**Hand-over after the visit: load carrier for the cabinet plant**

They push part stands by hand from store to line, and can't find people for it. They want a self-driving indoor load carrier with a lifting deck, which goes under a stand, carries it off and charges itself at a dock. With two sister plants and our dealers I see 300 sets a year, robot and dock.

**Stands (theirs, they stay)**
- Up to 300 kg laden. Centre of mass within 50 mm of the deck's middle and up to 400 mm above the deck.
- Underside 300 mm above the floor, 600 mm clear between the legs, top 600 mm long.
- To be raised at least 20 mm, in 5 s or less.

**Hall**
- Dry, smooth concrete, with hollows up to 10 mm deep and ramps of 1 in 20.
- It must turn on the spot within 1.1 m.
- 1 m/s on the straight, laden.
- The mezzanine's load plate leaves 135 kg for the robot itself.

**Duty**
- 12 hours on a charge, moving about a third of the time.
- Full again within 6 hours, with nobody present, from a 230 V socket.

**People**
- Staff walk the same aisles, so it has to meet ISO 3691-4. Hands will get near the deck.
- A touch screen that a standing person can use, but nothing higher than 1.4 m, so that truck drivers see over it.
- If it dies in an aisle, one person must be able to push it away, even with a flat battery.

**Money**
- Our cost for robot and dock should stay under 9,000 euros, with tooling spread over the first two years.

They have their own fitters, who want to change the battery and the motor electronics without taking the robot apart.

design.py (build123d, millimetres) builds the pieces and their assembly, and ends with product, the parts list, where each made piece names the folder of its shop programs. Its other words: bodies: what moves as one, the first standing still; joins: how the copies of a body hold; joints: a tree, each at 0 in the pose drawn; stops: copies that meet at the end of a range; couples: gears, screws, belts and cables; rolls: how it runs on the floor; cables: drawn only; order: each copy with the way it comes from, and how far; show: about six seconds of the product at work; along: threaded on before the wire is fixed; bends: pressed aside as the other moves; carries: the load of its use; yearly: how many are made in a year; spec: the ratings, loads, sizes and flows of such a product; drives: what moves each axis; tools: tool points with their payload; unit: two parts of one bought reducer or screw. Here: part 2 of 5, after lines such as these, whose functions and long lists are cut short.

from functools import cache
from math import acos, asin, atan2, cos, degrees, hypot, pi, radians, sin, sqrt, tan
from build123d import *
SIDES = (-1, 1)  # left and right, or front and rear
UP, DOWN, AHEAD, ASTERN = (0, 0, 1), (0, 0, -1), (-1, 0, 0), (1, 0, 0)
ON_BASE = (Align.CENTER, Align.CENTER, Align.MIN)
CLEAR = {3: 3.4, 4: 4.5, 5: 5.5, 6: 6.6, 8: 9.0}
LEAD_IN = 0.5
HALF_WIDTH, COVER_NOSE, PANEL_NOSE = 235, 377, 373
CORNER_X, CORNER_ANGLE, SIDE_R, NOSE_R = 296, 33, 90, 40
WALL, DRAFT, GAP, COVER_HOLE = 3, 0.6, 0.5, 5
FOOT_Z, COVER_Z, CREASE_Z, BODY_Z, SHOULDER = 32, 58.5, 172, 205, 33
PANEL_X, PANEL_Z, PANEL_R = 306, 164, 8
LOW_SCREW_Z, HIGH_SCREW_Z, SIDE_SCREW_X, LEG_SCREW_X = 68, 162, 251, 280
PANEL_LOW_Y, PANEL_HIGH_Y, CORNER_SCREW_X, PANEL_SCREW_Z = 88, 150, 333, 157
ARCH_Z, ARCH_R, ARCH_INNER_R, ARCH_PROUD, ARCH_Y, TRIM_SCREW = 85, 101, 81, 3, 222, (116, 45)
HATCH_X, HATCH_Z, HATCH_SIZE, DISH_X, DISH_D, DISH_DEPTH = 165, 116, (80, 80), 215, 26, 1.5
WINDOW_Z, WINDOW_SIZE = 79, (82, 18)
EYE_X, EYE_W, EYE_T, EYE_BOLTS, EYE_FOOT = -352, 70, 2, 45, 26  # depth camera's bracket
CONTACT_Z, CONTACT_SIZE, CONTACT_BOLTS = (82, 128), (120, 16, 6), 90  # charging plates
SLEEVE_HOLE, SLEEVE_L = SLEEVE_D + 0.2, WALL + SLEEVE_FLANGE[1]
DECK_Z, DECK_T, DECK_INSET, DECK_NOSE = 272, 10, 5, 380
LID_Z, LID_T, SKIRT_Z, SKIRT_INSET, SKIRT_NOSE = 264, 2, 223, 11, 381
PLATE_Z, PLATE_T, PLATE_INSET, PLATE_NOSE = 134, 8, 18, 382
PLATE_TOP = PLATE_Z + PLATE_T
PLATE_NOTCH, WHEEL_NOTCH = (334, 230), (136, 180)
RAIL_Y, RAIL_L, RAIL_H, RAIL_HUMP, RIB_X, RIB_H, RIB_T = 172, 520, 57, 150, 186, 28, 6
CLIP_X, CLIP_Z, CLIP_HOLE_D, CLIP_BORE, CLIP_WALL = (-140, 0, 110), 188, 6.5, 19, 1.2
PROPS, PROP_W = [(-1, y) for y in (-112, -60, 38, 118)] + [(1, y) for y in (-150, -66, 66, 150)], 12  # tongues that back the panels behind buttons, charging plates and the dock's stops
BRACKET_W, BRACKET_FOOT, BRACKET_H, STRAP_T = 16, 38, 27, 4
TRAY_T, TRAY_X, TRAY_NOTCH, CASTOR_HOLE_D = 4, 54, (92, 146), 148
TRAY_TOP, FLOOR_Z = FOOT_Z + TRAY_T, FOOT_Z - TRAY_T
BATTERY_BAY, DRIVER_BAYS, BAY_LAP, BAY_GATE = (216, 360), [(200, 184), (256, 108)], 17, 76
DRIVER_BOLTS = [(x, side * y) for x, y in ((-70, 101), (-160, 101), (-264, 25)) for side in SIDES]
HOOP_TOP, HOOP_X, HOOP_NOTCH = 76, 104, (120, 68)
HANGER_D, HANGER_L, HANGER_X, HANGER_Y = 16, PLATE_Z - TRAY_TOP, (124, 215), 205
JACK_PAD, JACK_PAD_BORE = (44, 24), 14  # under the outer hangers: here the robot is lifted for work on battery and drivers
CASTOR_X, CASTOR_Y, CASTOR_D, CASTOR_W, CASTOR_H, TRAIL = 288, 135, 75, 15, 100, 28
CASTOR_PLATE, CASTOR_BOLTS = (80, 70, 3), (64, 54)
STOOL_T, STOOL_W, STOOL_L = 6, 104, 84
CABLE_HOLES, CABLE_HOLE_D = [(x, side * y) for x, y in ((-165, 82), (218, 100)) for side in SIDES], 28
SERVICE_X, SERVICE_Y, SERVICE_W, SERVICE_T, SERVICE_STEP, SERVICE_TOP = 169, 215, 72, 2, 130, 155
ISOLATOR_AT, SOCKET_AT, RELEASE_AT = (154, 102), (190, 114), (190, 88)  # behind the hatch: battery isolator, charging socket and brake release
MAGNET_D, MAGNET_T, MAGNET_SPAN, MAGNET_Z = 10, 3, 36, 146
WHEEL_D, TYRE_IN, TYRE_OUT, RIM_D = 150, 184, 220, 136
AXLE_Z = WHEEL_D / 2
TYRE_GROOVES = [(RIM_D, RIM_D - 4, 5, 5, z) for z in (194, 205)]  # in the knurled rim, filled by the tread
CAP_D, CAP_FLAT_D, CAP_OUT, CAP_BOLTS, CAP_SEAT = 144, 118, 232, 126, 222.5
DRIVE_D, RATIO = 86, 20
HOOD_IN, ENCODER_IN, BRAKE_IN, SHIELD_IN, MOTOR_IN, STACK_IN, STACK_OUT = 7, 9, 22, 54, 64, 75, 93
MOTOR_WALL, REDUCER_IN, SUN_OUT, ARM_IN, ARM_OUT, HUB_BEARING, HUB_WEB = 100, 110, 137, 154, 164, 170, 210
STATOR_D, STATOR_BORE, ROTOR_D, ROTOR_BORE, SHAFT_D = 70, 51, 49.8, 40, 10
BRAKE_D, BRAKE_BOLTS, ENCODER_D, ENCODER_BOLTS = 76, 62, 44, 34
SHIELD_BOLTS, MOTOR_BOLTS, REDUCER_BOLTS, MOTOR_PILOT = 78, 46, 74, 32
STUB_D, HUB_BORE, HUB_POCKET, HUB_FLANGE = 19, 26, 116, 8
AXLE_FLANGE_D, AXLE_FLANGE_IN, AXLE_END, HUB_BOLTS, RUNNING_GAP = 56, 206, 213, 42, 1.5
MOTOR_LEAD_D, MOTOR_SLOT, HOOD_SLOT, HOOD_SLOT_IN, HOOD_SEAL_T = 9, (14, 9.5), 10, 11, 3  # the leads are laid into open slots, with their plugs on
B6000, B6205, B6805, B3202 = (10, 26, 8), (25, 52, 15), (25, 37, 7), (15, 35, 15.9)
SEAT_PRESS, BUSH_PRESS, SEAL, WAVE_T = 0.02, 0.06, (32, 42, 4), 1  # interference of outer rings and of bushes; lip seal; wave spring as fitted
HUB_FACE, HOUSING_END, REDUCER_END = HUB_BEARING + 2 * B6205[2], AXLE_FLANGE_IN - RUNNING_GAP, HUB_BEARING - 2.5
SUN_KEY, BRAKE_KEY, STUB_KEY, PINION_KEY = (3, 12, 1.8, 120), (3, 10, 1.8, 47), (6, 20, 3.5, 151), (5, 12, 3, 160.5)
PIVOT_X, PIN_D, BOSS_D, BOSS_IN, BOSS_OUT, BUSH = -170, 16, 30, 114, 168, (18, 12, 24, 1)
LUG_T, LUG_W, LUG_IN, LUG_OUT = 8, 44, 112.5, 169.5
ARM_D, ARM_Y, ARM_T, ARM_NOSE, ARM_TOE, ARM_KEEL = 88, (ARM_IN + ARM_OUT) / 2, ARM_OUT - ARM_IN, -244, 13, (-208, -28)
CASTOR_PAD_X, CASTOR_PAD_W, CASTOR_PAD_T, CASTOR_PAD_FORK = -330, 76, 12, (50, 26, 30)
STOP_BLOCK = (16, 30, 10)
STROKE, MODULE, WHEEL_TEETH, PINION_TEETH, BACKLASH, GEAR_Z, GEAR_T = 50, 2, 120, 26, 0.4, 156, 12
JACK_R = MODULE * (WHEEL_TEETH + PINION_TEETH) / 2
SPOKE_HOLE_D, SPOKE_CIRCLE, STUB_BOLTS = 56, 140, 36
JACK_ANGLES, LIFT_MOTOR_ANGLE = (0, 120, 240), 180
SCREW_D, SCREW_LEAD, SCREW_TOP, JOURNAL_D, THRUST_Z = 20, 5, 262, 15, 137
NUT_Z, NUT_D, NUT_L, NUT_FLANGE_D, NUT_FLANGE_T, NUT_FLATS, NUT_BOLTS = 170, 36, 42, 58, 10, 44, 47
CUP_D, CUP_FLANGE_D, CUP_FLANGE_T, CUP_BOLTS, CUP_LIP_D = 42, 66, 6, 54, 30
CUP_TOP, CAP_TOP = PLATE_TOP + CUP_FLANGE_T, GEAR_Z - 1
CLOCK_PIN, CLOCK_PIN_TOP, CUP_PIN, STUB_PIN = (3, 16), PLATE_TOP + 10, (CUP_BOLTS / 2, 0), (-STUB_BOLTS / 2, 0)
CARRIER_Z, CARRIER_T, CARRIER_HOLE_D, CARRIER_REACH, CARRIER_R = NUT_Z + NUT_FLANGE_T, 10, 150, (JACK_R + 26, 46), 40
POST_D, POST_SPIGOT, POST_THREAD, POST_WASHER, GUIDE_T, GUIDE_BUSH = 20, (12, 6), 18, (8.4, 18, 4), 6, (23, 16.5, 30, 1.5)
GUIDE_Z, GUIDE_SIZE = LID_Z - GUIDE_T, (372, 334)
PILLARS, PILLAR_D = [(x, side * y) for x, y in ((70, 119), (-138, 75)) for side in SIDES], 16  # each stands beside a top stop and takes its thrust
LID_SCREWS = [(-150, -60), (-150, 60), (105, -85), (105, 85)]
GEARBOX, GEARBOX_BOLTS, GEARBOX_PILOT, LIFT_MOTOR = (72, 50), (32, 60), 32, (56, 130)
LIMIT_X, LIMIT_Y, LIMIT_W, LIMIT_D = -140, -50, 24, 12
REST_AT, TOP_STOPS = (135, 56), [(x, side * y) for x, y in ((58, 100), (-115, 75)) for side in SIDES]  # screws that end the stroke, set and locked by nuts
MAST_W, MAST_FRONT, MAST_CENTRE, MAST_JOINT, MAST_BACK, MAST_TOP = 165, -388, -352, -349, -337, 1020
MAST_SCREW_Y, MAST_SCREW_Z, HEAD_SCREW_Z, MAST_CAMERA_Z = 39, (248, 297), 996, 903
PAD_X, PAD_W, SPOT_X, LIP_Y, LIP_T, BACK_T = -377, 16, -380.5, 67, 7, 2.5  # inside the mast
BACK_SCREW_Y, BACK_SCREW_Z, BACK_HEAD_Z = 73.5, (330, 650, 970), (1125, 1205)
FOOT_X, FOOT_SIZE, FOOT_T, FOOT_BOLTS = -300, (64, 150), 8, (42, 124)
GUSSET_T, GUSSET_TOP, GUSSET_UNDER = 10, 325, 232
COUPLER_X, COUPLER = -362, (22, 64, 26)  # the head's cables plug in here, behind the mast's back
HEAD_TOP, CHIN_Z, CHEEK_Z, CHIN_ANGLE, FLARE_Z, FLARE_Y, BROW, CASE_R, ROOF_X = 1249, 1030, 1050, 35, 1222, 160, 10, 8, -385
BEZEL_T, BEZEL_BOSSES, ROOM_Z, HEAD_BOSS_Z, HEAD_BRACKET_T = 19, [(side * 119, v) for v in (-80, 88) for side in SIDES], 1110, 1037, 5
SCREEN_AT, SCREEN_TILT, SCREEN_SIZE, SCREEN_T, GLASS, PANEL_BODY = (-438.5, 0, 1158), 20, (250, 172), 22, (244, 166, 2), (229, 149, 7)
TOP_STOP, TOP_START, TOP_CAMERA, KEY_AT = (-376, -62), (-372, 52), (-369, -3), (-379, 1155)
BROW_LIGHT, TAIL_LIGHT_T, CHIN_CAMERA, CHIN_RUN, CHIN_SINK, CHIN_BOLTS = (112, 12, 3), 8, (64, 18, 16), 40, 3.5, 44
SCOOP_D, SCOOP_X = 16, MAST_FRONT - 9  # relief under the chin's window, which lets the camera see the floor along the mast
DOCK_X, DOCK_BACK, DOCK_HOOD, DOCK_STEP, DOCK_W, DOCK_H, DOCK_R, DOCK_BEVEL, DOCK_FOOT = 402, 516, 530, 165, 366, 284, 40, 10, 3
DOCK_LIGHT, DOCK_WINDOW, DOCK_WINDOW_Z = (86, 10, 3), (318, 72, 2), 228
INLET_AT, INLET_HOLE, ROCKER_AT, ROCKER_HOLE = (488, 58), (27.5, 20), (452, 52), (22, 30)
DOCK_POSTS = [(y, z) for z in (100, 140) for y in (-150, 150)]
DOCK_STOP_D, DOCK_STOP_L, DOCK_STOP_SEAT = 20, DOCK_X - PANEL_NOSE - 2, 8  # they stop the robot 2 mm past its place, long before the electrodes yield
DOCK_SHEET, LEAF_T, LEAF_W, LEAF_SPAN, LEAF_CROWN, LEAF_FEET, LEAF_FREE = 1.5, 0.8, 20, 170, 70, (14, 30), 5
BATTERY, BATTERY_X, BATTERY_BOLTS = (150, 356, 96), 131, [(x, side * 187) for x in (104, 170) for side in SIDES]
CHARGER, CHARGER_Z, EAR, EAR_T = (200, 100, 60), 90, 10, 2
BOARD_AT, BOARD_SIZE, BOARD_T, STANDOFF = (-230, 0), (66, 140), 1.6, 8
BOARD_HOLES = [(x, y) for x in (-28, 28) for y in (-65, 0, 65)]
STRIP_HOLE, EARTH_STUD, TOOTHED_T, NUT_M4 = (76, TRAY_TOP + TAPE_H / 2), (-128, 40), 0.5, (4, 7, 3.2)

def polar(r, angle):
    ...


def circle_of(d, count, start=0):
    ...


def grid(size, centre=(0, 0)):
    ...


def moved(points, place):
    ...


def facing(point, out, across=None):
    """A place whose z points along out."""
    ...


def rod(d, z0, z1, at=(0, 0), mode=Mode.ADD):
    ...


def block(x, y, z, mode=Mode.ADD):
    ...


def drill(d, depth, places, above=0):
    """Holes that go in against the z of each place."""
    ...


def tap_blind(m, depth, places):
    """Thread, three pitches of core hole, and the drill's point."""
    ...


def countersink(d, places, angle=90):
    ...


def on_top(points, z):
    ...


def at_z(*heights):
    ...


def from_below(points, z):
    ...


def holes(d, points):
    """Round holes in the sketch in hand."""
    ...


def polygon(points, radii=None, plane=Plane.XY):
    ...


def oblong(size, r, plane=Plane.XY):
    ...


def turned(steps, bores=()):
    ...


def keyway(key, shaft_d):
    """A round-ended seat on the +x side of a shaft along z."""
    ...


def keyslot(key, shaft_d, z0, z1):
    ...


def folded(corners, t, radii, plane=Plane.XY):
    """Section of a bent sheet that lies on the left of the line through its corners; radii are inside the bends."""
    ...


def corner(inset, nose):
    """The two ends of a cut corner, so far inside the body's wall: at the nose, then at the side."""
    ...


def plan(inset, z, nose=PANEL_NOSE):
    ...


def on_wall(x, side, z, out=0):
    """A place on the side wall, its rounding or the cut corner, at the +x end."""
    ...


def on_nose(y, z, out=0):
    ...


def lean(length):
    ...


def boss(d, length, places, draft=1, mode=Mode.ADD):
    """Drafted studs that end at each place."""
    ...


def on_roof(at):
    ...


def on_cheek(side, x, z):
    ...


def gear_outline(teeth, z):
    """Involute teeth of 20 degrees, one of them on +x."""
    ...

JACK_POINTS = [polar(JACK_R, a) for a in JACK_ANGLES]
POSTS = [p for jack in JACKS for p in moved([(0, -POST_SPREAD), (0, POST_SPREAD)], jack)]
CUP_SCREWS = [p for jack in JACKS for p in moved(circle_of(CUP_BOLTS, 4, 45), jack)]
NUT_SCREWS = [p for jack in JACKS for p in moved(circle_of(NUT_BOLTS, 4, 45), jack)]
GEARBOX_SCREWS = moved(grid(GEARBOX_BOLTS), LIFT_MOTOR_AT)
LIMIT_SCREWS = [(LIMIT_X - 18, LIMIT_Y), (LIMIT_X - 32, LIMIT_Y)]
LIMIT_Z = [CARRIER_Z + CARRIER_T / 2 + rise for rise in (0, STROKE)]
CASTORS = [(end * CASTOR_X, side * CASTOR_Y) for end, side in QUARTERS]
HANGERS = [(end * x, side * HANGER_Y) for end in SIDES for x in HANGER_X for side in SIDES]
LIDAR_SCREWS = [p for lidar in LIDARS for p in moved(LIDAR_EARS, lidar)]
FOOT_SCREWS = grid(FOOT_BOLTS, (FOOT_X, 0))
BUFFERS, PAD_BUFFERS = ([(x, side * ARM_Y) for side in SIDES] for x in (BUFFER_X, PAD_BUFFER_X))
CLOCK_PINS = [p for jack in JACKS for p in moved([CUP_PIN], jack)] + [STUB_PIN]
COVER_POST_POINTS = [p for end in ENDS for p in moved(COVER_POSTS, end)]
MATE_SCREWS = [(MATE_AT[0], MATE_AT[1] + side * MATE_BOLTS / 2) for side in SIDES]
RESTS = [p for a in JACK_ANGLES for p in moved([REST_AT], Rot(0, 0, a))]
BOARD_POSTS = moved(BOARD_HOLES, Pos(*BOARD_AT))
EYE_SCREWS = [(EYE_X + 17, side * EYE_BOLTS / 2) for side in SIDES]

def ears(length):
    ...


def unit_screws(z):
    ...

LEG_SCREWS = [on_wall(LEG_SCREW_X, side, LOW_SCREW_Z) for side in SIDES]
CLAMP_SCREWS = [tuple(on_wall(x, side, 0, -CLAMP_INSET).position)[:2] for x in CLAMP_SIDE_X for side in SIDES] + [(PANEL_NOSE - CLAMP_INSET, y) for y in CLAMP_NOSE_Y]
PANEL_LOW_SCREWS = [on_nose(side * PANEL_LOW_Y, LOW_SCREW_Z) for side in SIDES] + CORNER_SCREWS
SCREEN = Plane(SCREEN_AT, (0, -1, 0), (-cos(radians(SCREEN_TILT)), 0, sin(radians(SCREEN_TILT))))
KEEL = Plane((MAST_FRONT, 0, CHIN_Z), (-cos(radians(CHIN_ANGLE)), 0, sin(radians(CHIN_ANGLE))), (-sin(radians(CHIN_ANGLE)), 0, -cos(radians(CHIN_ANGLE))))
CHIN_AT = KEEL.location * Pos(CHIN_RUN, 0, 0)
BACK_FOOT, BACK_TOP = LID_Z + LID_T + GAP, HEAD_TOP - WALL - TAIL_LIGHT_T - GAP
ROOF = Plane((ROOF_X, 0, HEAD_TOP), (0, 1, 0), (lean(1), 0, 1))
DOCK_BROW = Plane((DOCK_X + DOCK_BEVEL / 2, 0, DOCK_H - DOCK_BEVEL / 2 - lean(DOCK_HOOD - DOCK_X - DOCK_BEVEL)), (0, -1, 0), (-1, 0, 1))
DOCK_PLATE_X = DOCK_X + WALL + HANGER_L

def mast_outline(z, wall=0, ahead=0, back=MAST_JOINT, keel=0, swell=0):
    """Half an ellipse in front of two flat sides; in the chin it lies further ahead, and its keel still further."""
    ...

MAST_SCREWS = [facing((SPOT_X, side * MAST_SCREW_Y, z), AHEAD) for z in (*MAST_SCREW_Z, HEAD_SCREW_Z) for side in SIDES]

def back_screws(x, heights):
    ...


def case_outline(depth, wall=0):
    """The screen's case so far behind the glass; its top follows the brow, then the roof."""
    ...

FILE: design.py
def head_neck(wall, draft, z0, z1, back):
    """The mast's section runs up and leans forward as the chin."""
    lift, rise, run = wall * tan(radians(45 - CHIN_ANGLE / 2)) * 1.3, 80, 1 / tan(radians(CHIN_ANGLE))
    keel, swell = (CHEEK_Z - CHIN_Z) * run, [lean(z - MAST_TOP) * (draft > 0) for z in (CHIN_Z, CHEEK_Z)]
    rows = [(z0, 0, 0, 0), (CHIN_Z + lift, 0, swell[0], swell[0]), (CHEEK_Z + lift, 0, keel, swell[1]), (CHEEK_Z + lift + rise, rise * run, keel, 0), (HEAD_TOP + 1, rise * run, keel, 0)]
    with BuildPart() as neck:
        loft([mast_outline(z, wall, ahead, back, deeper, more + draft * lean(back - MAST_CENTRE + ahead)) for z, ahead, deeper, more in rows], ruled=True)
        split(bisect_by=Plane.XY.offset(z1), keep=Keep.BOTTOM)
    return neck.part


def head_flare(wall):
    """Under the roof the head widens toward the screen."""
    back, front = MAST_JOINT - 1, SCREEN_AT[0]
    level = lambda z, half: polygon([(front, -half), (back, 1 + wall - MAST_W / 2), (back, MAST_W / 2 - wall - 1), (front, half)], plane=Plane.XY.offset(z))
    with BuildPart() as flare:
        loft([level(FLARE_Z + wall, MAST_W / 2 - wall - 1), level(HEAD_TOP + 1 + wall, FLARE_Y - wall)], ruled=True)
    return flare.part


def head_room(wall, back):
    """The upper inside, which opens toward the screen."""
    def section(x):
        half = MAST_W / 2 - wall + lean(MAST_JOINT - x)
        return polygon([(-half, ROOM_Z), (half, ROOM_Z), (half, HEAD_TOP + 1), (-half, HEAD_TOP + 1)], plane=Plane.YZ.offset(x))

    with BuildPart() as room:
        loft([section(back), section(SCREEN_AT[0] - 40)], ruled=True)
        add(head_flare(wall))
        split(bisect_by=ROOF.offset(-wall), keep=Keep.BOTTOM)
    return room.part


def chin_window():
    upright = Plane((CHIN_AT.position.X + 1, 0, CHIN_Z - 2))
    with BuildPart() as window:
        extrude(oblong((CHIN_CAMERA[0] * cos(radians(CHIN_ANGLE)), CHIN_CAMERA[1]), 5, upright), 60, taper=DRAFT)
        with Locations((SCOOP_X, 0, upright.origin.Z)):
            Cone(SCOOP_D / 2, SCOOP_D / 2 - lean(30), 30, align=ON_BASE)
        split(bisect_by=KEEL.offset(-WALL - 1))
    return window.part


BRACKET_SEATS = [facing((PAD_X, side * MAST_SCREW_Y, HEAD_BOSS_Z), ASTERN) for side in SIDES]
BEZEL_SEATS = [SCREEN.location * place for place in from_below(BEZEL_BOSSES, -SCREEN_T)]
HEAD_HOLES = [(16.2, on_roof(TOP_STOP)), (22.3, on_roof(TOP_START)), (12.2, on_roof(TOP_CAMERA)), (19.2, on_cheek(-1, *KEY_AT)), *[(CLEAR[3], seat) for seat in BEZEL_SEATS]]


@cache
def head_moulding():
    eave = lambda x, under: polygon([(side * (MAST_W / 2 - under), z) for side, z in ((-1, BACK_TOP + TAIL_LIGHT_T + under), (1, BACK_TOP + TAIL_LIGHT_T + under), (1, HEAD_TOP), (-1, HEAD_TOP))],
                                    plane=Plane.YZ.offset(x))
    with BuildPart() as head:
        add(head_neck(0, 1, MAST_TOP, HEAD_TOP, MAST_JOINT))
        add(head_flare(0))
        split(bisect_by=SCREEN.offset(-BEZEL_T), keep=Keep.BOTTOM)
        extrude(SCREEN.location * case_outline(BEZEL_T), WALL, dir=-SCREEN.z_dir)
        add(head_neck(WALL - GAP, -1, MAST_TOP - 1, ROOM_Z, MAST_JOINT + 1), mode=Mode.SUBTRACT)
        add(head_room(WALL, MAST_JOINT + 1), mode=Mode.SUBTRACT)
        loft([eave(MAST_JOINT, 0.05), eave(MAST_BACK, 0.2)], ruled=True)
        split(bisect_by=ROOF, keep=Keep.BOTTOM)
        add(chin_window(), mode=Mode.SUBTRACT)
        for side in SIDES:  # four bosses on ribs take the back's screws, and two the bracket's
            for z in BACK_HEAD_Z:
                extrude(oblong((6, 2.4), 0.2, Plane.YZ.offset(MAST_JOINT) * Pos(side * (BACK_SCREW_Y + 5), z)), -9, taper=DRAFT)
        boss(9, 9.5, back_screws(MAST_JOINT, BACK_HEAD_Z), -1)
        with BuildPart(mode=Mode.PRIVATE) as studs:
            boss(8.4, 24, BRACKET_SEATS)
            add(head_neck(1, 1, MAST_TOP, ROOM_Z, MAST_JOINT), mode=Mode.INTERSECT)
        add(studs.part)
        drill(5, 7.5, back_screws(MAST_JOINT, BACK_HEAD_Z))
        drill(5, 9, BRACKET_SEATS)
    return head.part


def make_head():
    with BuildPart() as head:
        add(head_moulding())
        for d, place in HEAD_HOLES:
            drill(d, WALL + 0.2, [place], 0.2)
    return head.part


CHIN_BACK = Plane(CHIN_AT).offset(-CHIN_SINK - CHIN_CAMERA[2])
HEAD_BEND_Z = CHIN_Z + (CHIN_SINK + CHIN_CAMERA[2] - (PAD_X - MAST_FRONT) * sin(radians(CHIN_ANGLE))) / cos(radians(CHIN_ANGLE))
HEAD_FOLD = ([tuple(Vector(PAD_X, HEAD_BEND_Z) + Vector(polar(70, 180 - CHIN_ANGLE)))[:2], (PAD_X, HEAD_BEND_Z), (PAD_X, HEAD_SCREW_Z - 12)], HEAD_BRACKET_T, [HEAD_BRACKET_T], Plane.XZ)
CHIN_SEATS = [CHIN_BACK.location * place for place in from_below([(side * CHIN_BOLTS / 2, 0) for side in SIDES], -HEAD_BRACKET_T)]


def make_head_bracket():
    """Joins head and mast, and carries the chin camera"""
    with BuildPart() as bracket:
        extrude(folded(*HEAD_FOLD), MAST_SCREW_Y + PAD_W / 2, both=True)
        drill(5, 2 * HEAD_BRACKET_T, MAST_SCREWS[-2:])
        drill(CLEAR[4], 0, BRACKET_SEATS, HEAD_BRACKET_T)
        drill(CLEAR[3], HEAD_BRACKET_T, CHIN_SEATS)
        drill(10, HEAD_BRACKET_T, [CHIN_BACK.location])
    return bracket.part


def tail_outline(z):
    return polygon([(MAST_JOINT, -MAST_W / 2), (MAST_BACK, -MAST_W / 2), (MAST_BACK, MAST_W / 2), (MAST_JOINT, MAST_W / 2)], [0, 3, 3, 0], Plane.XY.offset(z))


def make_tail_light():
    with BuildPart() as light:
        extrude(tail_outline(0), TAIL_LIGHT_T, dir=UP)
    return light.part


def light_bar(size):
    with BuildPart() as bar:
        extrude(oblong(size, 3), size[2])
    return bar.part


def make_brow_light():
    return light_bar(BROW_LIGHT)


# ---------------------------------------------------------------- dock

def dock_outline(x, inset):
    """The dock seen from the robot; it narrows toward its front by the draft."""
    inset += lean(DOCK_HOOD - x)
    half, low, high = DOCK_W / 2 - inset, DOCK_FOOT - lean(DOCK_HOOD - DOCK_BACK) + inset, DOCK_H - inset
    return polygon([(-half, low), (half, low), (half, high), (-half, high)], [14 - inset] * 2 + [DOCK_R - inset] * 2, Plane.YZ.offset(x))


def dock_body(wall, back):
    ease = wall * tan(pi / 8)
    with BuildPart() as body:
        loft([dock_outline(DOCK_X + wall, DOCK_BEVEL + ease), dock_outline(DOCK_X + DOCK_BEVEL + ease, wall), dock_outline(back, wall)], ruled=True)
    return body.part


def behind_dock():
    """All that lies behind the housing's stepped rim."""
    rim = [(DOCK_BACK, -100), (700, -100), (700, 400), (DOCK_HOOD, 400), (DOCK_HOOD, DOCK_STEP + 3), (DOCK_BACK, DOCK_STEP)]
    return extrude(polygon(rim, plane=Plane.XZ), 300, both=True, mode=Mode.PRIVATE)


def on_dock_side(at):
    return facing((at[0], -DOCK_W / 2 + lean(DOCK_HOOD - at[0]), at[1]), (-lean(1), -1, 0), (1, -lean(1), 0))


LEAF_SCREWS = [(LEAF_SPAN / 2 + LEAF_FEET[1] * share, z) for z in CONTACT_Z for share in (0.3, 0.75)]


def make_dock_housing():
    with BuildPart() as housing:
        add(dock_body(0, DOCK_HOOD + 1))
        add(dock_body(WALL, DOCK_HOOD + 2), mode=Mode.SUBTRACT)
        add(behind_dock(), mode=Mode.SUBTRACT)
        for d, points in ((CLEAR[6], DOCK_POSTS), (SLEEVE_HOLE, LEAF_SCREWS)):
            drill(d, WALL, [facing((DOCK_X, y, z), AHEAD) for y, z in points])
        extrude(oblong((DOCK_LIGHT[0] - 26, 3), 1, Plane.YZ.offset(DOCK_X) * Pos(0, DOCK_BROW.origin.Z - 0.5)), 2 * DOCK_BEVEL, mode=Mode.SUBTRACT)
        for at, size in ((INLET_AT, INLET_HOLE), (ROCKER_AT, ROCKER_HOLE)):
            extrude(oblong(size, 1, Plane(on_dock_side(at))), WALL + 1, both=True, mode=Mode.SUBTRACT)
    return housing.part


DOCK_BACK_FOLD = ([(DOCK_PLATE_X + DOCK_SHEET, 0), (DOCK_PLATE_X + DOCK_SHEET, DOCK_STEP + 8), (DOCK_HOOD - 3, DOCK_STEP + 8), (DOCK_HOOD - 3, DOCK_H)], DOCK_SHEET, [1.5, 1.5], Plane.XZ)


def make_dock_back():
    with BuildPart() as back:
        extrude(folded(*DOCK_BACK_FOLD), DOCK_W / 2, both=True)
        extrude(dock_outline(DOCK_PLATE_X, WALL + GAP), DOCK_HOOD - DOCK_PLATE_X, dir=ASTERN, mode=Mode.INTERSECT)
        outside = lambda points: [facing((DOCK_PLATE_X + DOCK_SHEET, y, z), ASTERN) for y, z in points]
        drill(CLEAR[6], DOCK_SHEET, outside(DOCK_POSTS))
        drill(CLEAR[4], DOCK_SHEET, outside([(y, CHARGER_Z) for y, _ in ears(CHARGER[0])] + [EARTH_STUD]))
        for y, z in [(30 * k, z) for k in range(-4, 5) for z in (18, 152)] + [(30 * k, z) for k in range(-4, 5) for z in (215, 250)]:  # vents
            extrude(oblong((22, 5), 2, Plane.YZ.offset(DOCK_PLATE_X) * Pos(y, z)), DOCK_HOOD - DOCK_PLATE_X, mode=Mode.SUBTRACT)
    return back.part


def make_dock_light():
    return light_bar(DOCK_LIGHT)


def make_dock_window():
    with BuildPart() as window:
        extrude(oblong(DOCK_WINDOW, 20), DOCK_WINDOW[2])
    return window.part


def make_dock_stop():
    with BuildPart() as stop:
        revolve(turned(*TURNED["dock_stop"]), Axis.Z)
        drill(CLEAR[6], DOCK_STOP_SEAT, at_z(DOCK_STOP_SEAT))
        drill(11, 0, at_z(DOCK_STOP_SEAT), DOCK_STOP_L - DOCK_STOP_SEAT)
    return stop.part


def leaf_fold():
    reach = DOCK_X - PANEL_NOSE - CONTACT_SIZE[2] - LEAF_T
    half = lambda side, foot: [(side * LEAF_CROWN / 2, reach), (side * LEAF_SPAN / 2, 0), (side * (LEAF_SPAN / 2 + foot), 0)]
    return half(-1, LEAF_FEET[0])[::-1] + half(1, LEAF_FEET[1]), LEAF_T, [3] * 4, Plane.XZ


def make_electrode():
    """A bow, screwed at one foot and sliding on the other. Free, it stands 4 mm higher, which gives about 10 N"""
    with BuildPart() as leaf:
        extrude(folded(*leaf_fold()), LEAF_W / 2, both=True)
        drill(CLEAR[4], LEAF_T, on_top([(x, 0) for x, z in LEAF_SCREWS[:2]], LEAF_T))
    return leaf.part


# ---------------------------------------------------------------- frame

def make_main_plate():
    """Everything that carries load hangs on this plate or stands on it."""
    with BuildPart() as plate:
        with BuildSketch():
            add(plan(PLATE_INSET, 0, PLATE_NOSE))
            with Locations(*[(end * (PLATE_NOTCH[0] + 50), 0) for end in SIDES]):
                RectangleRounded(100, PLATE_NOTCH[1], 8, mode=Mode.SUBTRACT)
            with Locations(*[(0, side * (WHEEL_NOTCH[1] + 50)) for side in SIDES]):
                RectangleRounded(WHEEL_NOTCH[0], 100, 8, mode=Mode.SUBTRACT)
            for end, y in PROPS:
                with Locations((end * (PANEL_NOSE - WALL - GAP - 25), y)):
                    RectangleRounded(50, PROP_W, 2)
            holes(CABLE_HOLE_D, CABLE_HOLES)
            holes(CUP_D + 0.3, JACK_POINTS)
            holes(GEARBOX_PILOT + 0.3, [polar(JACK_R, LIFT_MOTOR_ANGLE)])
            holes(16.3, [(0, 0)])
            holes(CLEAR[6], HANGERS + PILLARS)
            holes(CLEAR[5], GEARBOX_SCREWS + CUP_SCREWS + circle_of(STUB_BOLTS, 3))
            holes(CLEAR[4], MATE_SCREWS)
            holes(CLEAR[3], CLOCK_PINS)
            holes(6, FOOT_SCREWS + BUFFERS + PAD_BUFFERS + RESTS)
            holes(4, unit_screws(PLATE_TOP) + LIDAR_SCREWS + LIMIT_SCREWS + COVER_POST_POINTS)
            holes(3, BOARD_POSTS)
        extrude(amount=PLATE_T)
        countersink(11.4, from_below(CUP_SCREWS + circle_of(STUB_BOLTS, 3), 0))
    return plate.part


def make_rail():
    """High in the middle, where it also keeps fingers from the gears; low at the ends, where cables cross."""
    half = [(RAIL_L / 2, 0), (RAIL_L / 2, RIB_H / 2), (RAIL_L / 2 - 30, RIB_H), (RIB_X, RIB_H), (RAIL_HUMP, RAIL_H)]
    with BuildPart() as rail:
        with BuildSketch():
            add(polygon(half + [(-x, y) for x, y in half[::-1]]))
            holes(CLIP_HOLE_D, [(x, CLIP_Z - PLATE_TOP) for x in CLIP_X])
        extrude(amount=RIB_T / 2, both=True)
    return rail.part


def make_rib():
    with BuildPart() as rib:
        block((GAP - RAIL_Y, RAIL_Y - GAP), (0, RIB_H), (-RIB_T / 2, RIB_T / 2))
    return rib.part


BRACKET_FOLD = ([(-BRACKET_FOOT, 0), (0, 0), (0, BRACKET_H)], STRAP_T, [STRAP_T], Plane.XZ)


def bracket(hole_z):
    with BuildPart() as angle:
        extrude(folded(*BRACKET_FOLD), BRACKET_W / 2, both=True)
        drill(4, STRAP_T, [facing((0, 0, hole_z - PLATE_TOP), ASTERN)])
    return angle.part


def make_cover_bracket():
    return bracket(HIGH_SCREW_Z)


def make_panel_bracket():
    return bracket(PANEL_SCREW_Z)


STOOL_FOLD = ([(-STOOL_W / 2, PLATE_Z - CASTOR_H), (-STOOL_W / 2, 0), (STOOL_W / 2, 0), (STOOL_W / 2, PLATE_Z - CASTOR_H)], STOOL_T, [STOOL_T] * 2, Plane.YZ)


def make_stool():
    with BuildPart() as stool:
        extrude(folded(*STOOL_FOLD), STOOL_L / 2, both=True)
        drill(6, STOOL_T, from_below(grid(CASTOR_BOLTS), 0))
    return stool.part


def tray(end, bays, tapped_holes):
    with BuildPart() as plate:
        with BuildSketch():
            add(plan(WALL, 0))
            with Locations((end * (TRAY_X - 300), 0)):
                Rectangle(600, 600, mode=Mode.SUBTRACT)
            with Locations(*[(0, side * (TRAY_NOTCH[1] + 100)) for side in SIDES]):
                RectangleRounded(2 * TRAY_NOTCH[0], 200, 8, mode=Mode.SUBTRACT)
            for reach, width in bays:
                RectangleRounded(2 * reach, width, 6, mode=Mode.SUBTRACT)
            holes(CASTOR_HOLE_D, CASTORS)
            holes(CLEAR[6], HANGERS)
            holes(4, tapped_holes + [(end * x, y) for x, y in CLAMP_SCREWS])
        extrude(amount=TRAY_T)
    return plate.part


def make_front_tray():
    return tray(-1, DRIVER_BAYS, DRIVER_BOLTS + EYE_SCREWS)


def make_rear_tray():
    with BuildPart() as plate:
        add(tray(1, [BATTERY_BAY], BATTERY_BOLTS + unit_screws(TRAY_TOP)))
        for side in SIDES:  # the bay opens into the castors' holes
            block((BATTERY_X, CASTOR_X), (side * CASTOR_Y - BAY_GATE / 2, side * CASTOR_Y + BAY_GATE / 2), (0, TRAY_T), Mode.SUBTRACT)
    return plate.part


def make_jack_pad():
    with BuildPart() as pad:
        with BuildSketch():
            SlotOverall(*JACK_PAD)
            holes(JACK_PAD_BORE, [(0, 0)])
        extrude(amount=TRAY_T)
    return pad.part


def make_driver_plate():
    (near, wide), (far, narrow) = DRIVER_BAYS
    half = [(-TRAY_X, wide / 2 + BAY_LAP), (-near - 6, wide / 2 + BAY_LAP), (-near - 6, narrow / 2 + 6), (-far - BAY_LAP, narrow / 2 + 6)]
    with BuildPart() as plate:
        with BuildSketch():
            add(polygon(half + [(x, -y) for x, y in half[::-1]], [6] * 8))
            holes(CLEAR[4], DRIVER_BOLTS)
            holes(4, unit_screws(FOOT_Z))
        extrude(amount=TRAY_T)
    return plate.part


def hoop_fold():
    a, b = corner(WALL, PANEL_NOSE)
    half = [a, b, (HOOP_X, b[1])]
    return [(x, -y) for x, y in half[::-1]] + half, STRAP_T, [r - WALL - STRAP_T for r in (SIDE_R, NOSE_R, NOSE_R, SIDE_R)], Plane.XY


def make_hoop():
    """Carries the bumper and takes the lower screws of covers and panel."""
    sides = [on_wall(x, side, z) for x, z in (TRIM_SCREW, (SIDE_SCREW_X, LOW_SCREW_Z)) for side in SIDES]
    with BuildPart() as hoop:
        extrude(Pos(0, 0, TRAY_TOP) * folded(*hoop_fold()), HOOP_TOP - TRAY_TOP, dir=UP)
        block((PANEL_X, PANEL_NOSE), (-HOOP_NOTCH[0] / 2, HOOP_NOTCH[0] / 2), (HOOP_NOTCH[1], HOOP_TOP), Mode.SUBTRACT)
        drill(4, 3 * WALL, sides + LEG_SCREWS + PANEL_LOW_SCREWS)
        drill(6, 3 * WALL, [on_nose(side * STRIP_HOLE[0], STRIP_HOLE[1]) for side in SIDES])
    return hoop.part


def column(steps, m, depth):
    with BuildPart() as post:
        revolve(turned(steps), Axis.Z)
        tap_blind(m, depth, [Pos(0, 0, steps[-1][2]), facing((0, 0, steps[0][1]), DOWN)])
    return post.part

TURNED = {
    "hanger": ([(HANGER_D, 0, HANGER_L)], []),
    "pillar": ([(PILLAR_D, PLATE_TOP, GUIDE_Z)], []),
    "lift_post": ([(POST_SPIGOT[0] - 0.04, CARRIER_Z + CARRIER_T - POST_SPIGOT[1], CARRIER_Z + CARRIER_T), (POST_D - 0.05, CARRIER_Z + CARRIER_T, DECK_Z)], []),
    "dock_stop": ([(DOCK_STOP_D, 0, DOCK_STOP_L)], []),
    "pivot_pin": ([(PIN_D - 0.05, LUG_IN - LUG_T - 4.5, LUG_OUT + LUG_T), (PIN_D + 6, LUG_OUT + LUG_T, LUG_OUT + LUG_T + 4)], []),
    "pivot_boss": ([(BOSS_D, BOSS_IN, BOSS_OUT)], [(BUSH[0], BOSS_IN, BOSS_OUT)]),
    "rotor_shaft": ([(7.97, ENCODER_IN + 3, BRAKE_IN - 1), (SHAFT_D + 0.01, BRAKE_IN - 1, MOTOR_IN + WAVE_T), (14, MOTOR_IN + WAVE_T, STACK_IN), (ROTOR_BORE - 0.04, STACK_IN, STACK_OUT),
                     (ROTOR_BORE + 4, STACK_OUT, STACK_OUT + 3), (14, STACK_OUT + 3, MOTOR_WALL), (SHAFT_D + 0.01, MOTOR_WALL, SUN_OUT - 8)], []),
    "motor_housing": ([(DRIVE_D, MOTOR_IN, REDUCER_IN), (MOTOR_PILOT - 0.04, REDUCER_IN, REDUCER_IN + 2.5)],
                      [(STATOR_D + 0.05, MOTOR_IN, STACK_OUT), (STATOR_D - 3, STACK_OUT, MOTOR_WALL), (B6000[1], MOTOR_WALL, MOTOR_WALL + B6000[2]), (22, MOTOR_WALL + B6000[2], REDUCER_IN + 2.5)]),
    "motor_shield": ([(DRIVE_D, SHIELD_IN, MOTOR_IN), (STATOR_D, MOTOR_IN, MOTOR_IN + 3)], [(22, SHIELD_IN, MOTOR_IN - B6000[2]), (B6000[1], MOTOR_IN - B6000[2], MOTOR_IN + 3)]),
    "bearing_housing": ([(DRIVE_D, ARM_OUT, ARM_OUT + HUB_FLANGE), (62, ARM_OUT + HUB_FLANGE, HOUSING_END)], [(B6205[1] - SEAT_PRESS, ARM_OUT, HUB_FACE), (SEAL[1], HUB_FACE, HOUSING_END)]),
    "axle": ([(STUB_D - 0.03, SUN_OUT + 3, ARM_OUT), (B6205[0] + 0.01, ARM_OUT, HUB_FACE), (SEAL[0], HUB_FACE, AXLE_FLANGE_IN), (AXLE_FLANGE_D - 0.05, AXLE_FLANGE_IN, AXLE_END)], []),
    "wheel_hub": ([(RIM_D, TYRE_IN, TYRE_OUT)], [(HUB_POCKET, TYRE_IN, HUB_WEB), (AXLE_FLANGE_D, HUB_WEB, AXLE_END), (HUB_BORE, AXLE_END, TYRE_OUT)]),
    "bearing_cup": ([(CUP_D, PLATE_Z, PLATE_TOP), (CUP_FLANGE_D, PLATE_TOP, CUP_TOP), (CUP_D + 1, CUP_TOP, THRUST_Z + B3202[2])],
                    [(CUP_LIP_D, PLATE_Z, THRUST_Z), (B3202[1] - SEAT_PRESS, THRUST_Z, THRUST_Z + B3202[2])]),
    "bearing_cap": ([(CUP_FLANGE_D, CUP_TOP, CAP_TOP)], [(CUP_D + 1.1, CUP_TOP, THRUST_Z + B3202[2] + 0.1), (CUP_LIP_D, THRUST_Z + B3202[2] + 0.1, CAP_TOP)]),
    "gear_stub": ([(16, PLATE_TOP - 4, PLATE_TOP), (STUB_BOLTS + 12, PLATE_TOP, PLATE_TOP + 10), (28, PLATE_TOP + 10, GEAR_Z), (B6805[0] + 0.01, GEAR_Z, GEAR_Z + GEAR_T - 1)], []),
    "pinion": ([(24, THRUST_Z + B3202[2], GEAR_Z), (MODULE * (PINION_TEETH + 2), GEAR_Z, GEAR_Z + GEAR_T)], [(JOURNAL_D, THRUST_Z + B3202[2], GEAR_Z + GEAR_T)]),
}
# Circlip grooves to DIN 471: shaft, groove diameter, groove width, clip thickness, z of the groove's lower flank
PIN_CLIP, STUB_CLIP = (PIN_D, 15.2, 1.1, 1, LUG_IN - LUG_T - 1.7), (B6805[0], 23.9, 1.3, 1.2, GEAR_Z + B6805[2])
SCREW_CLIP, MOTOR_CLIP = (JOURNAL_D, 14.3, 1.1, 1, THRUST_Z - 1.1), (JOURNAL_D, 14.3, 1.1, 1, GEAR_Z + GEAR_T)
# Both rings of the wheel's bearings are shut in between a shoulder and a circlip; the bore's groove is to DIN 472
AXLE_CLIP, BORE_CLIP = (B6205[0], 23.9, 1.3, 1.2, HUB_BEARING - 1.3), (B6205[1], 55, 2.15, 2, HUB_BEARING - 2.15)


def clip_groove(clip):
    shaft, d, width, _, z = clip
    revolve(polygon([(d / 2, z), (shaft / 2 + 1, z), (shaft / 2 + 1, z + width), (d / 2, z + width)], plane=Plane.XZ), Axis.Z, mode=Mode.SUBTRACT)


def make_hanger():
    return column(TURNED["hanger"][0], 6, 15)


SERVICE_FOLD = ([(-SERVICE_Y, TRAY_TOP), (-SERVICE_Y, SERVICE_STEP), (WALL - HALF_WIDTH, SERVICE_STEP), (WALL - HALF_WIDTH, SERVICE_TOP)][::-1], SERVICE_T, [2, 2], Plane.YZ)
SERVICE_SOCKET, SERVICE_ISOLATOR, SERVICE_RELEASE = (facing((x, -SERVICE_Y, z), (0, -1, 0), ASTERN) for x, z in (SOCKET_AT, ISOLATOR_AT, RELEASE_AT))
MAGNETS = [facing((HATCH_X + side * MAGNET_SPAN / 2, WALL - HALF_WIDTH, MAGNET_Z), (0, 1, 0)) for side in SIDES]


def make_service_bracket():
    """The hatch lies flat on its upper flange; knobs and socket stand back from the hatch."""
    with BuildPart() as plate:
        extrude(folded(*SERVICE_FOLD), SERVICE_W / 2, both=True)
        for d, seat in ((19.2, SERVICE_SOCKET), (22.3, SERVICE_ISOLATOR), (16.2, SERVICE_RELEASE)):
            drill(d, SERVICE_T, [Pos(-SERVICE_X, 0, 0) * seat])
        drill(MAGNET_D + 0.2, 0, [Pos(-SERVICE_X, 0, 0) * seat for seat in MAGNETS], SERVICE_T)
    return plate.part


EYE_FOLD = ([(EYE_X, WINDOW_Z + 9), (EYE_X, TRAY_TOP), (EYE_X + EYE_FOOT, TRAY_TOP)], EYE_T, [2], Plane.XZ)
EYE_SEATS = [facing((EYE_X + EYE_T, y, WINDOW_Z), ASTERN) for x, y in EYE_SCREWS]


def make_camera_bracket():
    with BuildPart() as angle:
        extrude(folded(*EYE_FOLD), EYE_W / 2, both=True)
        drill(CLEAR[4], EYE_T, on_top(EYE_SCREWS, TRAY_TOP + EYE_T))
        drill(CLEAR[3], EYE_T, EYE_SEATS)
        drill(12, EYE_T, [facing((EYE_X + EYE_T, 0, WINDOW_Z - 1), ASTERN)])
    return angle.part


def make_foot_plate():
    with BuildPart() as plate:
        with BuildSketch():
            RectangleRounded(*FOOT_SIZE, 6)
            holes(CLEAR[6], grid(FOOT_BOLTS))
        extrude(amount=FOOT_T)
    return plate.part


def make_gusset():
    low, front, back, neck = PLATE_TOP + FOOT_T, FOOT_X - 28, FOOT_X + 28, MAST_JOINT - 1
    outline = [(front, low), (back, low), (back, BODY_Z), (FOOT_X - 10, LID_Z - 4), (neck, LID_Z - 4), (neck, GUSSET_TOP), (PAD_X + 3, GUSSET_TOP), (PAD_X, GUSSET_TOP - 8),
               (PAD_X, GUSSET_UNDER), (front, GUSSET_UNDER)]
    with BuildPart() as gusset:
        extrude(polygon(outline, [0, 0, 20, 10, 4, 4, 0, 0, 3, 8], Plane.XZ), GUSSET_T / 2, both=True)
        tap_blind(5, 11, [facing((PAD_X, 0, z), AHEAD) for z in MAST_SCREW_Z])
        tap_blind(4, 8, [Pos(COUPLER_X, 0, GUSSET_TOP)])
    return gusset.part


# ---------------------------------------------------------------- rockers and drives

def make_swing_arm():
    """The rocker. Its round end is a little larger than the drive, and meets the main plate once the buffer is squeezed."""
    with BuildPart() as arm:
        with BuildSketch():
            Circle(ARM_D / 2)
            add(polygon([(0, ARM_D / 2), (ARM_NOSE, ARM_D / 2), (ARM_NOSE, ARM_TOE), ARM_KEEL, (0, ARM_KEEL[1])], [0, 3, 3, 20, 0]))
            holes(BOSS_D + 0.3, [(PIVOT_X, 0)])
            holes(B6205[1] + 0.3, [(0, 0)])
            holes(CLEAR[5], circle_of(REDUCER_BOLTS, 6))
        extrude(amount=ARM_T / 2, both=True)
    return arm.part


def make_castor_pad():
    """Its fork is welded astride the rocker's nose, and the short prong ends before the pivot's lug. Its front edge meets the stop block when the drive wheel hangs."""
    (reach, short, width), tip = CASTOR_PAD_FORK, CASTOR_PAD_X
    inner, outer, end = width / 2 - CASTOR_PAD_W, width / 2, ARM_NOSE + reach
    with BuildPart() as pad:
        with BuildSketch():
            add(polygon([(tip, outer), (tip, inner), (ARM_NOSE, inner), (ARM_NOSE + reach / 2, -outer), (end, -outer), (end, 0), (ARM_NOSE + short, 0), (ARM_NOSE + short, outer)], [6, 6, 6, 10, 3, 0, 0, 3]))
            with Locations((ARM_NOSE + reach, 0)):
                Rectangle(2 * reach, ARM_T + 0.3, mode=Mode.SUBTRACT)
            holes(6, grid(CASTOR_BOLTS, (-CASTOR_X, CASTOR_Y - ARM_Y)))
        extrude(amount=CASTOR_PAD_T / 2, both=True)
    return pad.part


def make_stop_block():
    with BuildPart() as stop:
        extrude(oblong(STOP_BLOCK, 3), STOP_BLOCK[2])
    return stop.part


def make_pivot_lug():
    with BuildPart() as lug:
        with BuildSketch():
            Circle(LUG_W / 2)
            Rectangle(LUG_W, PLATE_Z - AXLE_Z, align=(Align.CENTER, Align.MIN))
            holes(PIN_D, [(0, 0)])
        extrude(amount=LUG_T / 2, both=True)
    return lug.part


def plain_turned(name):
    with BuildPart() as piece:
        revolve(turned(*TURNED[name]), Axis.Z)
    return piece.part


def make_pivot_boss():
    return plain_turned("pivot_boss")


def make_pivot_pin():
    with BuildPart() as pin:
        revolve(turned(*TURNED["pivot_pin"]), Axis.Z)
        clip_groove(PIN_CLIP)
    return pin.part


def make_rotor_shaft():
    with BuildPart() as shaft:
        revolve(turned(*TURNED["rotor_shaft"]), Axis.Z)
        with Locations((0, 0, ENCODER_IN + 3)):
            Cone(1.5, 0, 2.6, align=ON_BASE, mode=Mode.SUBTRACT)  # centre hole
        keyway(SUN_KEY, SHAFT_D)
        keyway(BRAKE_KEY, SHAFT_D)
    return shaft.part


MOTOR_SEATS = from_below(circle_of(MOTOR_BOLTS, 4, 45), MOTOR_WALL + 4.5)
SHIELD_SEATS = from_below(circle_of(SHIELD_BOLTS, 4, 45), SHIELD_IN + 3.5)
LEAD_OUT = facing((-DRIVE_D / 2, 0, MOTOR_IN + MOTOR_SLOT[0] / 2), AHEAD, UP)


def lead_slot(play=0):
    """Round about the motor's lead, and open toward the shield."""
    r = MOTOR_SLOT[0] / 2
    with BuildSketch() as slot:
        Circle(r - play)
        Rectangle(r, 2 * (r - play), align=(Align.MAX, Align.CENTER))
    return slot.sketch.face()


def make_motor_housing():
    with BuildPart() as housing:
        revolve(turned(*TURNED["motor_housing"]), Axis.Z)
        drill(CLEAR[4], 8, MOTOR_SEATS)
        drill(8, 0, MOTOR_SEATS, 4.5)
        tap_blind(3, 8, from_below(circle_of(SHIELD_BOLTS, 4, 45), MOTOR_IN))
        extrude(LEAD_OUT * lead_slot(), -MOTOR_SLOT[1], mode=Mode.SUBTRACT)
    return housing.part


def make_motor_shield():
    """Steel, since the brake's disc rubs on it."""
    with BuildPart() as shield:
        revolve(turned(*TURNED["motor_shield"]), Axis.Z)
        drill(CLEAR[3], 10, SHIELD_SEATS)
        drill(6, 0, SHIELD_SEATS, 3.5)
        drill(4, 15, from_below(circle_of(BRAKE_BOLTS, 3), SHIELD_IN))
    return shield.part


HOOD_T, HOOD_RIM = ENCODER_IN - HOOD_IN, SHIELD_IN - 0.2
HOOD_HOLES = [facing((-DRIVE_D / 2, 0, z), AHEAD, UP) for z in (ENCODER_IN + 7, BRAKE_IN + 13)]


def hood_body(wall, top):
    r, z = DRIVE_D / 2 - wall, HOOD_IN + wall
    with BuildPart() as body:
        revolve(polygon([(0, z), (r - lean(SHIELD_IN - z), z), (r + lean(top - SHIELD_IN), top), (0, top)], [0, 3 - wall, 0, 0], Plane.XZ), Axis.Z)
    return body.part


def hood_slot():
    """Open at the rim, so that the hood slides on past the leads of brake and encoder."""
    half = [(HOOD_SLOT / 2, HOOD_SLOT_IN), (HOOD_SLOT / 2 + lean(HOOD_RIM - HOOD_SLOT_IN), HOOD_RIM)]
    return polygon(half + [(-y, z) for y, z in half[::-1]], plane=Plane.YZ.offset(-DRIVE_D / 2))


def make_drive_hood():
    with BuildPart() as hood:
        add(hood_body(0, HOOD_RIM))
        add(hood_body(HOOD_T, SHIELD_IN), mode=Mode.SUBTRACT)
        drill(CLEAR[3], HOOD_T, from_below(circle_of(ENCODER_BOLTS, 2, 90), HOOD_IN))
        extrude(hood_slot(), HOOD_SEAL_T, dir=ASTERN, mode=Mode.SUBTRACT)
    return hood.part


def make_hood_seal():
    """Shuts the hood's slot. It is slit from one edge to each hole, and goes round the leads."""
    with BuildPart() as seal:
        extrude(hood_slot(), HOOD_SEAL_T, dir=ASTERN)
        drill(4, HOOD_SEAL_T, HOOD_HOLES)
        with Locations(*[hole * Pos(0, 0, -HOOD_SEAL_T) for hole in HOOD_HOLES]):
            Box(0.6, HOOD_SLOT, HOOD_SEAL_T, align=(Align.CENTER, Align.MIN, Align.MIN), mode=Mode.SUBTRACT)
    return seal.part


def make_bearing_housing():
    with BuildPart() as housing:
        revolve(turned(*TURNED["bearing_housing"]), Axis.Z)
        rod(BORE_CLIP[1], BORE_CLIP[4], HUB_BEARING, mode=Mode.SUBTRACT)
        drill(CLEAR[5], HUB_FLANGE, on_top(circle_of(REDUCER_BOLTS, 6), ARM_OUT + HUB_FLANGE))
    return housing.part


def make_axle():
    with BuildPart() as axle:
        revolve(turned(*TURNED["axle"]), Axis.Z)
        clip_groove(AXLE_CLIP)
        keyway(STUB_KEY, STUB_D)
        drill(6, AXLE_END - AXLE_FLANGE_IN, on_top(HUB_SCREWS, AXLE_END))
    return axle.part


HUB_SCREWS, CAP_SCREWS = circle_of(HUB_BOLTS, 6), on_top(circle_of(CAP_BOLTS, 6, 30), CAP_SEAT)


def make_wheel_hub():
    with BuildPart() as hub:
        revolve(turned(*TURNED["wheel_hub"]), Axis.Z)
        for groove in TYRE_GROOVES:
            clip_groove(groove)
        drill(CLEAR[6], TYRE_OUT - AXLE_END, on_top(HUB_SCREWS, TYRE_OUT))
        tap_blind(3, 8, on_top(circle_of(CAP_BOLTS, 6, 30), TYRE_OUT))
    return hub.part


def make_tyre():
    with BuildPart() as tyre:
        revolve(polygon([(RIM_D / 2, TYRE_IN + LEAD_IN), (WHEEL_D / 2, TYRE_IN + LEAD_IN), (WHEEL_D / 2, TYRE_OUT - LEAD_IN), (RIM_D / 2, TYRE_OUT - LEAD_IN)], [0, 4, 4, 0], Plane.XZ), Axis.Z)
        add([sleeve(d, rim, z, z + width) for rim, d, width, _, z in TYRE_GROOVES])
    return tyre.part


CAP_OUTLINE = [(0, CAP_OUT - 3), (52, CAP_OUT - 3), (56, TYRE_OUT), (CAP_D / 2, TYRE_OUT), (CAP_D / 2, TYRE_OUT + 4), (CAP_FLAT_D / 2, CAP_OUT), (0, CAP_OUT)]


def make_wheel_cap():
    with BuildPart() as cap:
        revolve(polygon(CAP_OUTLINE, plane=Plane.XZ), Axis.Z)
        drill(CLEAR[3], 3, CAP_SCREWS)
        drill(6, 0, CAP_SCREWS, CAP_OUT - CAP_SEAT)
    return cap.part


# ---------------------------------------------------------------- jack

def make_lift_wheel():
    with BuildPart() as wheel:
        extrude(gear_outline(WHEEL_TEETH, GEAR_Z), GEAR_T, dir=UP)
        drill(SPOKE_HOLE_D, GEAR_T, on_top(circle_of(SPOKE_CIRCLE, 6), GEAR_Z + GEAR_T))
        rod(B6805[1] - SEAT_PRESS, GEAR_Z, GEAR_Z + B6805[2], mode=Mode.SUBTRACT)
        rod(B6805[1] - 3, GEAR_Z, GEAR_Z + GEAR_T, mode=Mode.SUBTRACT)
    return wheel.part


def make_pinion():
    with BuildPart() as pinion:
        extrude(gear_outline(PINION_TEETH, THRUST_Z), 40, dir=UP)
        revolve(turned(*TURNED["pinion"]), Axis.Z, mode=Mode.INTERSECT)
        keyslot(PINION_KEY, JOURNAL_D, THRUST_Z, GEAR_Z + GEAR_T)
    return pinion.part


def make_gear_stub():
    with BuildPart() as stub:
        revolve(turned(*TURNED["gear_stub"]), Axis.Z)
        clip_groove(STUB_CLIP)
        drill(5, 10, on_top(circle_of(STUB_BOLTS, 3), PLATE_TOP + 10))
        drill(CLOCK_PIN[0], 10, on_top([STUB_PIN], PLATE_TOP + 10))
    return stub.part


def make_bearing_cup():
    with BuildPart() as cup:
        revolve(turned(*TURNED["bearing_cup"]), Axis.Z)
        drill(CLEAR[5], CUP_FLANGE_T, on_top(circle_of(CUP_BOLTS, 4, 45), CUP_TOP))
        drill(CLOCK_PIN[0], CUP_FLANGE_T, on_top([CUP_PIN], CUP_TOP))
    return cup.part


def make_bearing_cap():
    """Keeps the bearing in its cup when a load at the deck's edge pulls this screw upward."""
    with BuildPart() as cap:
        revolve(turned(*TURNED["bearing_cap"]), Axis.Z)
        drill(5, CAP_TOP - CUP_TOP, on_top(circle_of(CUP_BOLTS, 4, 45), CAP_TOP))
        drill(CLOCK_PIN[0], CAP_TOP - CUP_TOP, on_top([CUP_PIN], CAP_TOP))
    return cap.part


def make_carrier():
    """It lies on the nuts' flanges, where shoulder screws leave each nut 0.3 to float: side loads go into the posts, not into the ball screws."""
    x, y = CARRIER_REACH
    with BuildPart() as carrier:
        with BuildSketch():
            add(polygon([p for a in JACK_ANGLES for p in moved([(x, -y), (x, y)], Rot(0, 0, a))], [CARRIER_R] * 6))
            holes(CARRIER_HOLE_D, [(0, 0)])
            holes(NUT_D + 1, JACK_POINTS)
            holes(CLEAR[6], NUT_SCREWS)
            holes(6, TOP_STOPS)
            holes(POST_SPIGOT[0], POSTS)
        extrude(amount=CARRIER_T)
    return carrier.part


def make_lift_post():
    return column(TURNED["lift_post"][0], 8, POST_THREAD)


def make_pillar():
    return column(TURNED["pillar"][0], 6, 15)


def make_guide_plate():
    with BuildPart() as plate:
        with BuildSketch():
            RectangleRounded(*GUIDE_SIZE, 30)
            holes(CARRIER_HOLE_D, [(0, 0)])
            holes(NUT_D + 4, JACK_POINTS)
            holes(GUIDE_BUSH[0], POSTS)
            holes(CLEAR[6], PILLARS)
            holes(4, LID_SCREWS)
        extrude(amount=GUIDE_T)
        countersink(13.6, on_top(PILLARS, GUIDE_T))
    return plate.part


LIMIT_FOLD = ([(LIMIT_X - 40, PLATE_TOP), (LIMIT_X, PLATE_TOP), (LIMIT_X, LIMIT_Z[1] + 14)], WALL, [WALL], Plane.XZ)


def make_limit_bracket():
    with BuildPart() as angle:
        extrude(folded(*LIMIT_FOLD), LIMIT_W / 2, both=True)
        drill(LIMIT_D + 0.3, WALL, [facing((LIMIT_X, 0, z), ASTERN) for z in LIMIT_Z])
        drill(CLEAR[4], WALL, on_top([(x, 0) for x, y in LIMIT_SCREWS], PLATE_TOP + WALL))
    return angle.part


def make_chassis_board():
    with BuildPart() as board:
        with BuildSketch():
            Rectangle(*BOARD_SIZE)
            holes(3.2, BOARD_HOLES)
        extrude(amount=BOARD_T)
    return board.part


# ---------------------------------------------------------------- standard parts

def socket_head(af, top, depth):
    with BuildSketch() as hexagon:
        RegularPolygon(af / 2, 6, major_radius=False)
    extrude(Plane.XY.offset(top) * hexagon.sketch.face(), -depth, mode=Mode.SUBTRACT)


@cache
def screw(standard, m, length):
    """ISO4762 cap, ISO7380 button or ISO10642 countersunk head."""
    with BuildPart() as bolt:
        rod(m, -length, 0)
        if standard == "ISO4762":
            rod({3: 5.5, 4: 7, 5: 8.5, 6: 10, 8: 13}[m], 0, m)
            socket_head({3: 2.5, 4: 3, 5: 4, 6: 5, 8: 6}[m], m, 0.55 * m)
        elif standard == "ISO7380":
            r, high = {3: 5.7, 4: 7.6, 5: 9.5, 6: 10.5, 8: 14}[m] / 2, 0.55 * m
            revolve(polygon([(0, 0), (r, 0), (r, 0.15 * high), (0.85 * r, 0.55 * high), (0.45 * r, high), (0, high)], plane=Plane.XZ), Axis.Z)
            socket_head({3: 2, 4: 2.5, 5: 3, 6: 4, 8: 5}[m], high, 0.6 * high)
        else:
            Cone(1.12 * m, m / 2, 0.62 * m, rotation=(180, 0, 0), align=ON_BASE)
            socket_head({5: 3, 6: 4, 8: 5}[m], 0, 0.4 * m)
    return bolt.part


def shoulder_screw():
    """ISO 7379, 6 x 10; its shoulder is made up to 0.25 longer."""
    top = CARRIER_T + 0.1
    with BuildPart() as bolt:
        for step in ((5, -9.5, -2.4), (3.9, -2.4, 0), (6, 0, top), (10, top, top + 4.5)):
            rod(*step)
        socket_head(3, top + 4.5, 2.4)
    return bolt.part


def spring_pin():
    d, length = CLOCK_PIN
    with BuildPart() as pin:
        rod(d, -length, 0)
        chamfer(pin.edges().filter_by(GeomType.CIRCLE), 0.3)
        rod(d - 1.2, -length, 0, mode=Mode.SUBTRACT)
        block((-0.2, 0.2), (-d, 0), (-length, 0), Mode.SUBTRACT)
    return pin.part


@cache
def sleeve(bore, d, z0, z1):
    with BuildPart() as ring:
        rod(d, z0, z1)
        rod(bore, z0, z1, mode=Mode.SUBTRACT)
    return ring.part


def inner_ring(size):
    return sleeve(size[0], size[0] + 0.32 * (size[1] - size[0]), 0, size[2])


def outer_ring(size):
    return sleeve(size[0] + 0.32 * (size[1] - size[0]) + 0.6, size[1], 0, size[2])
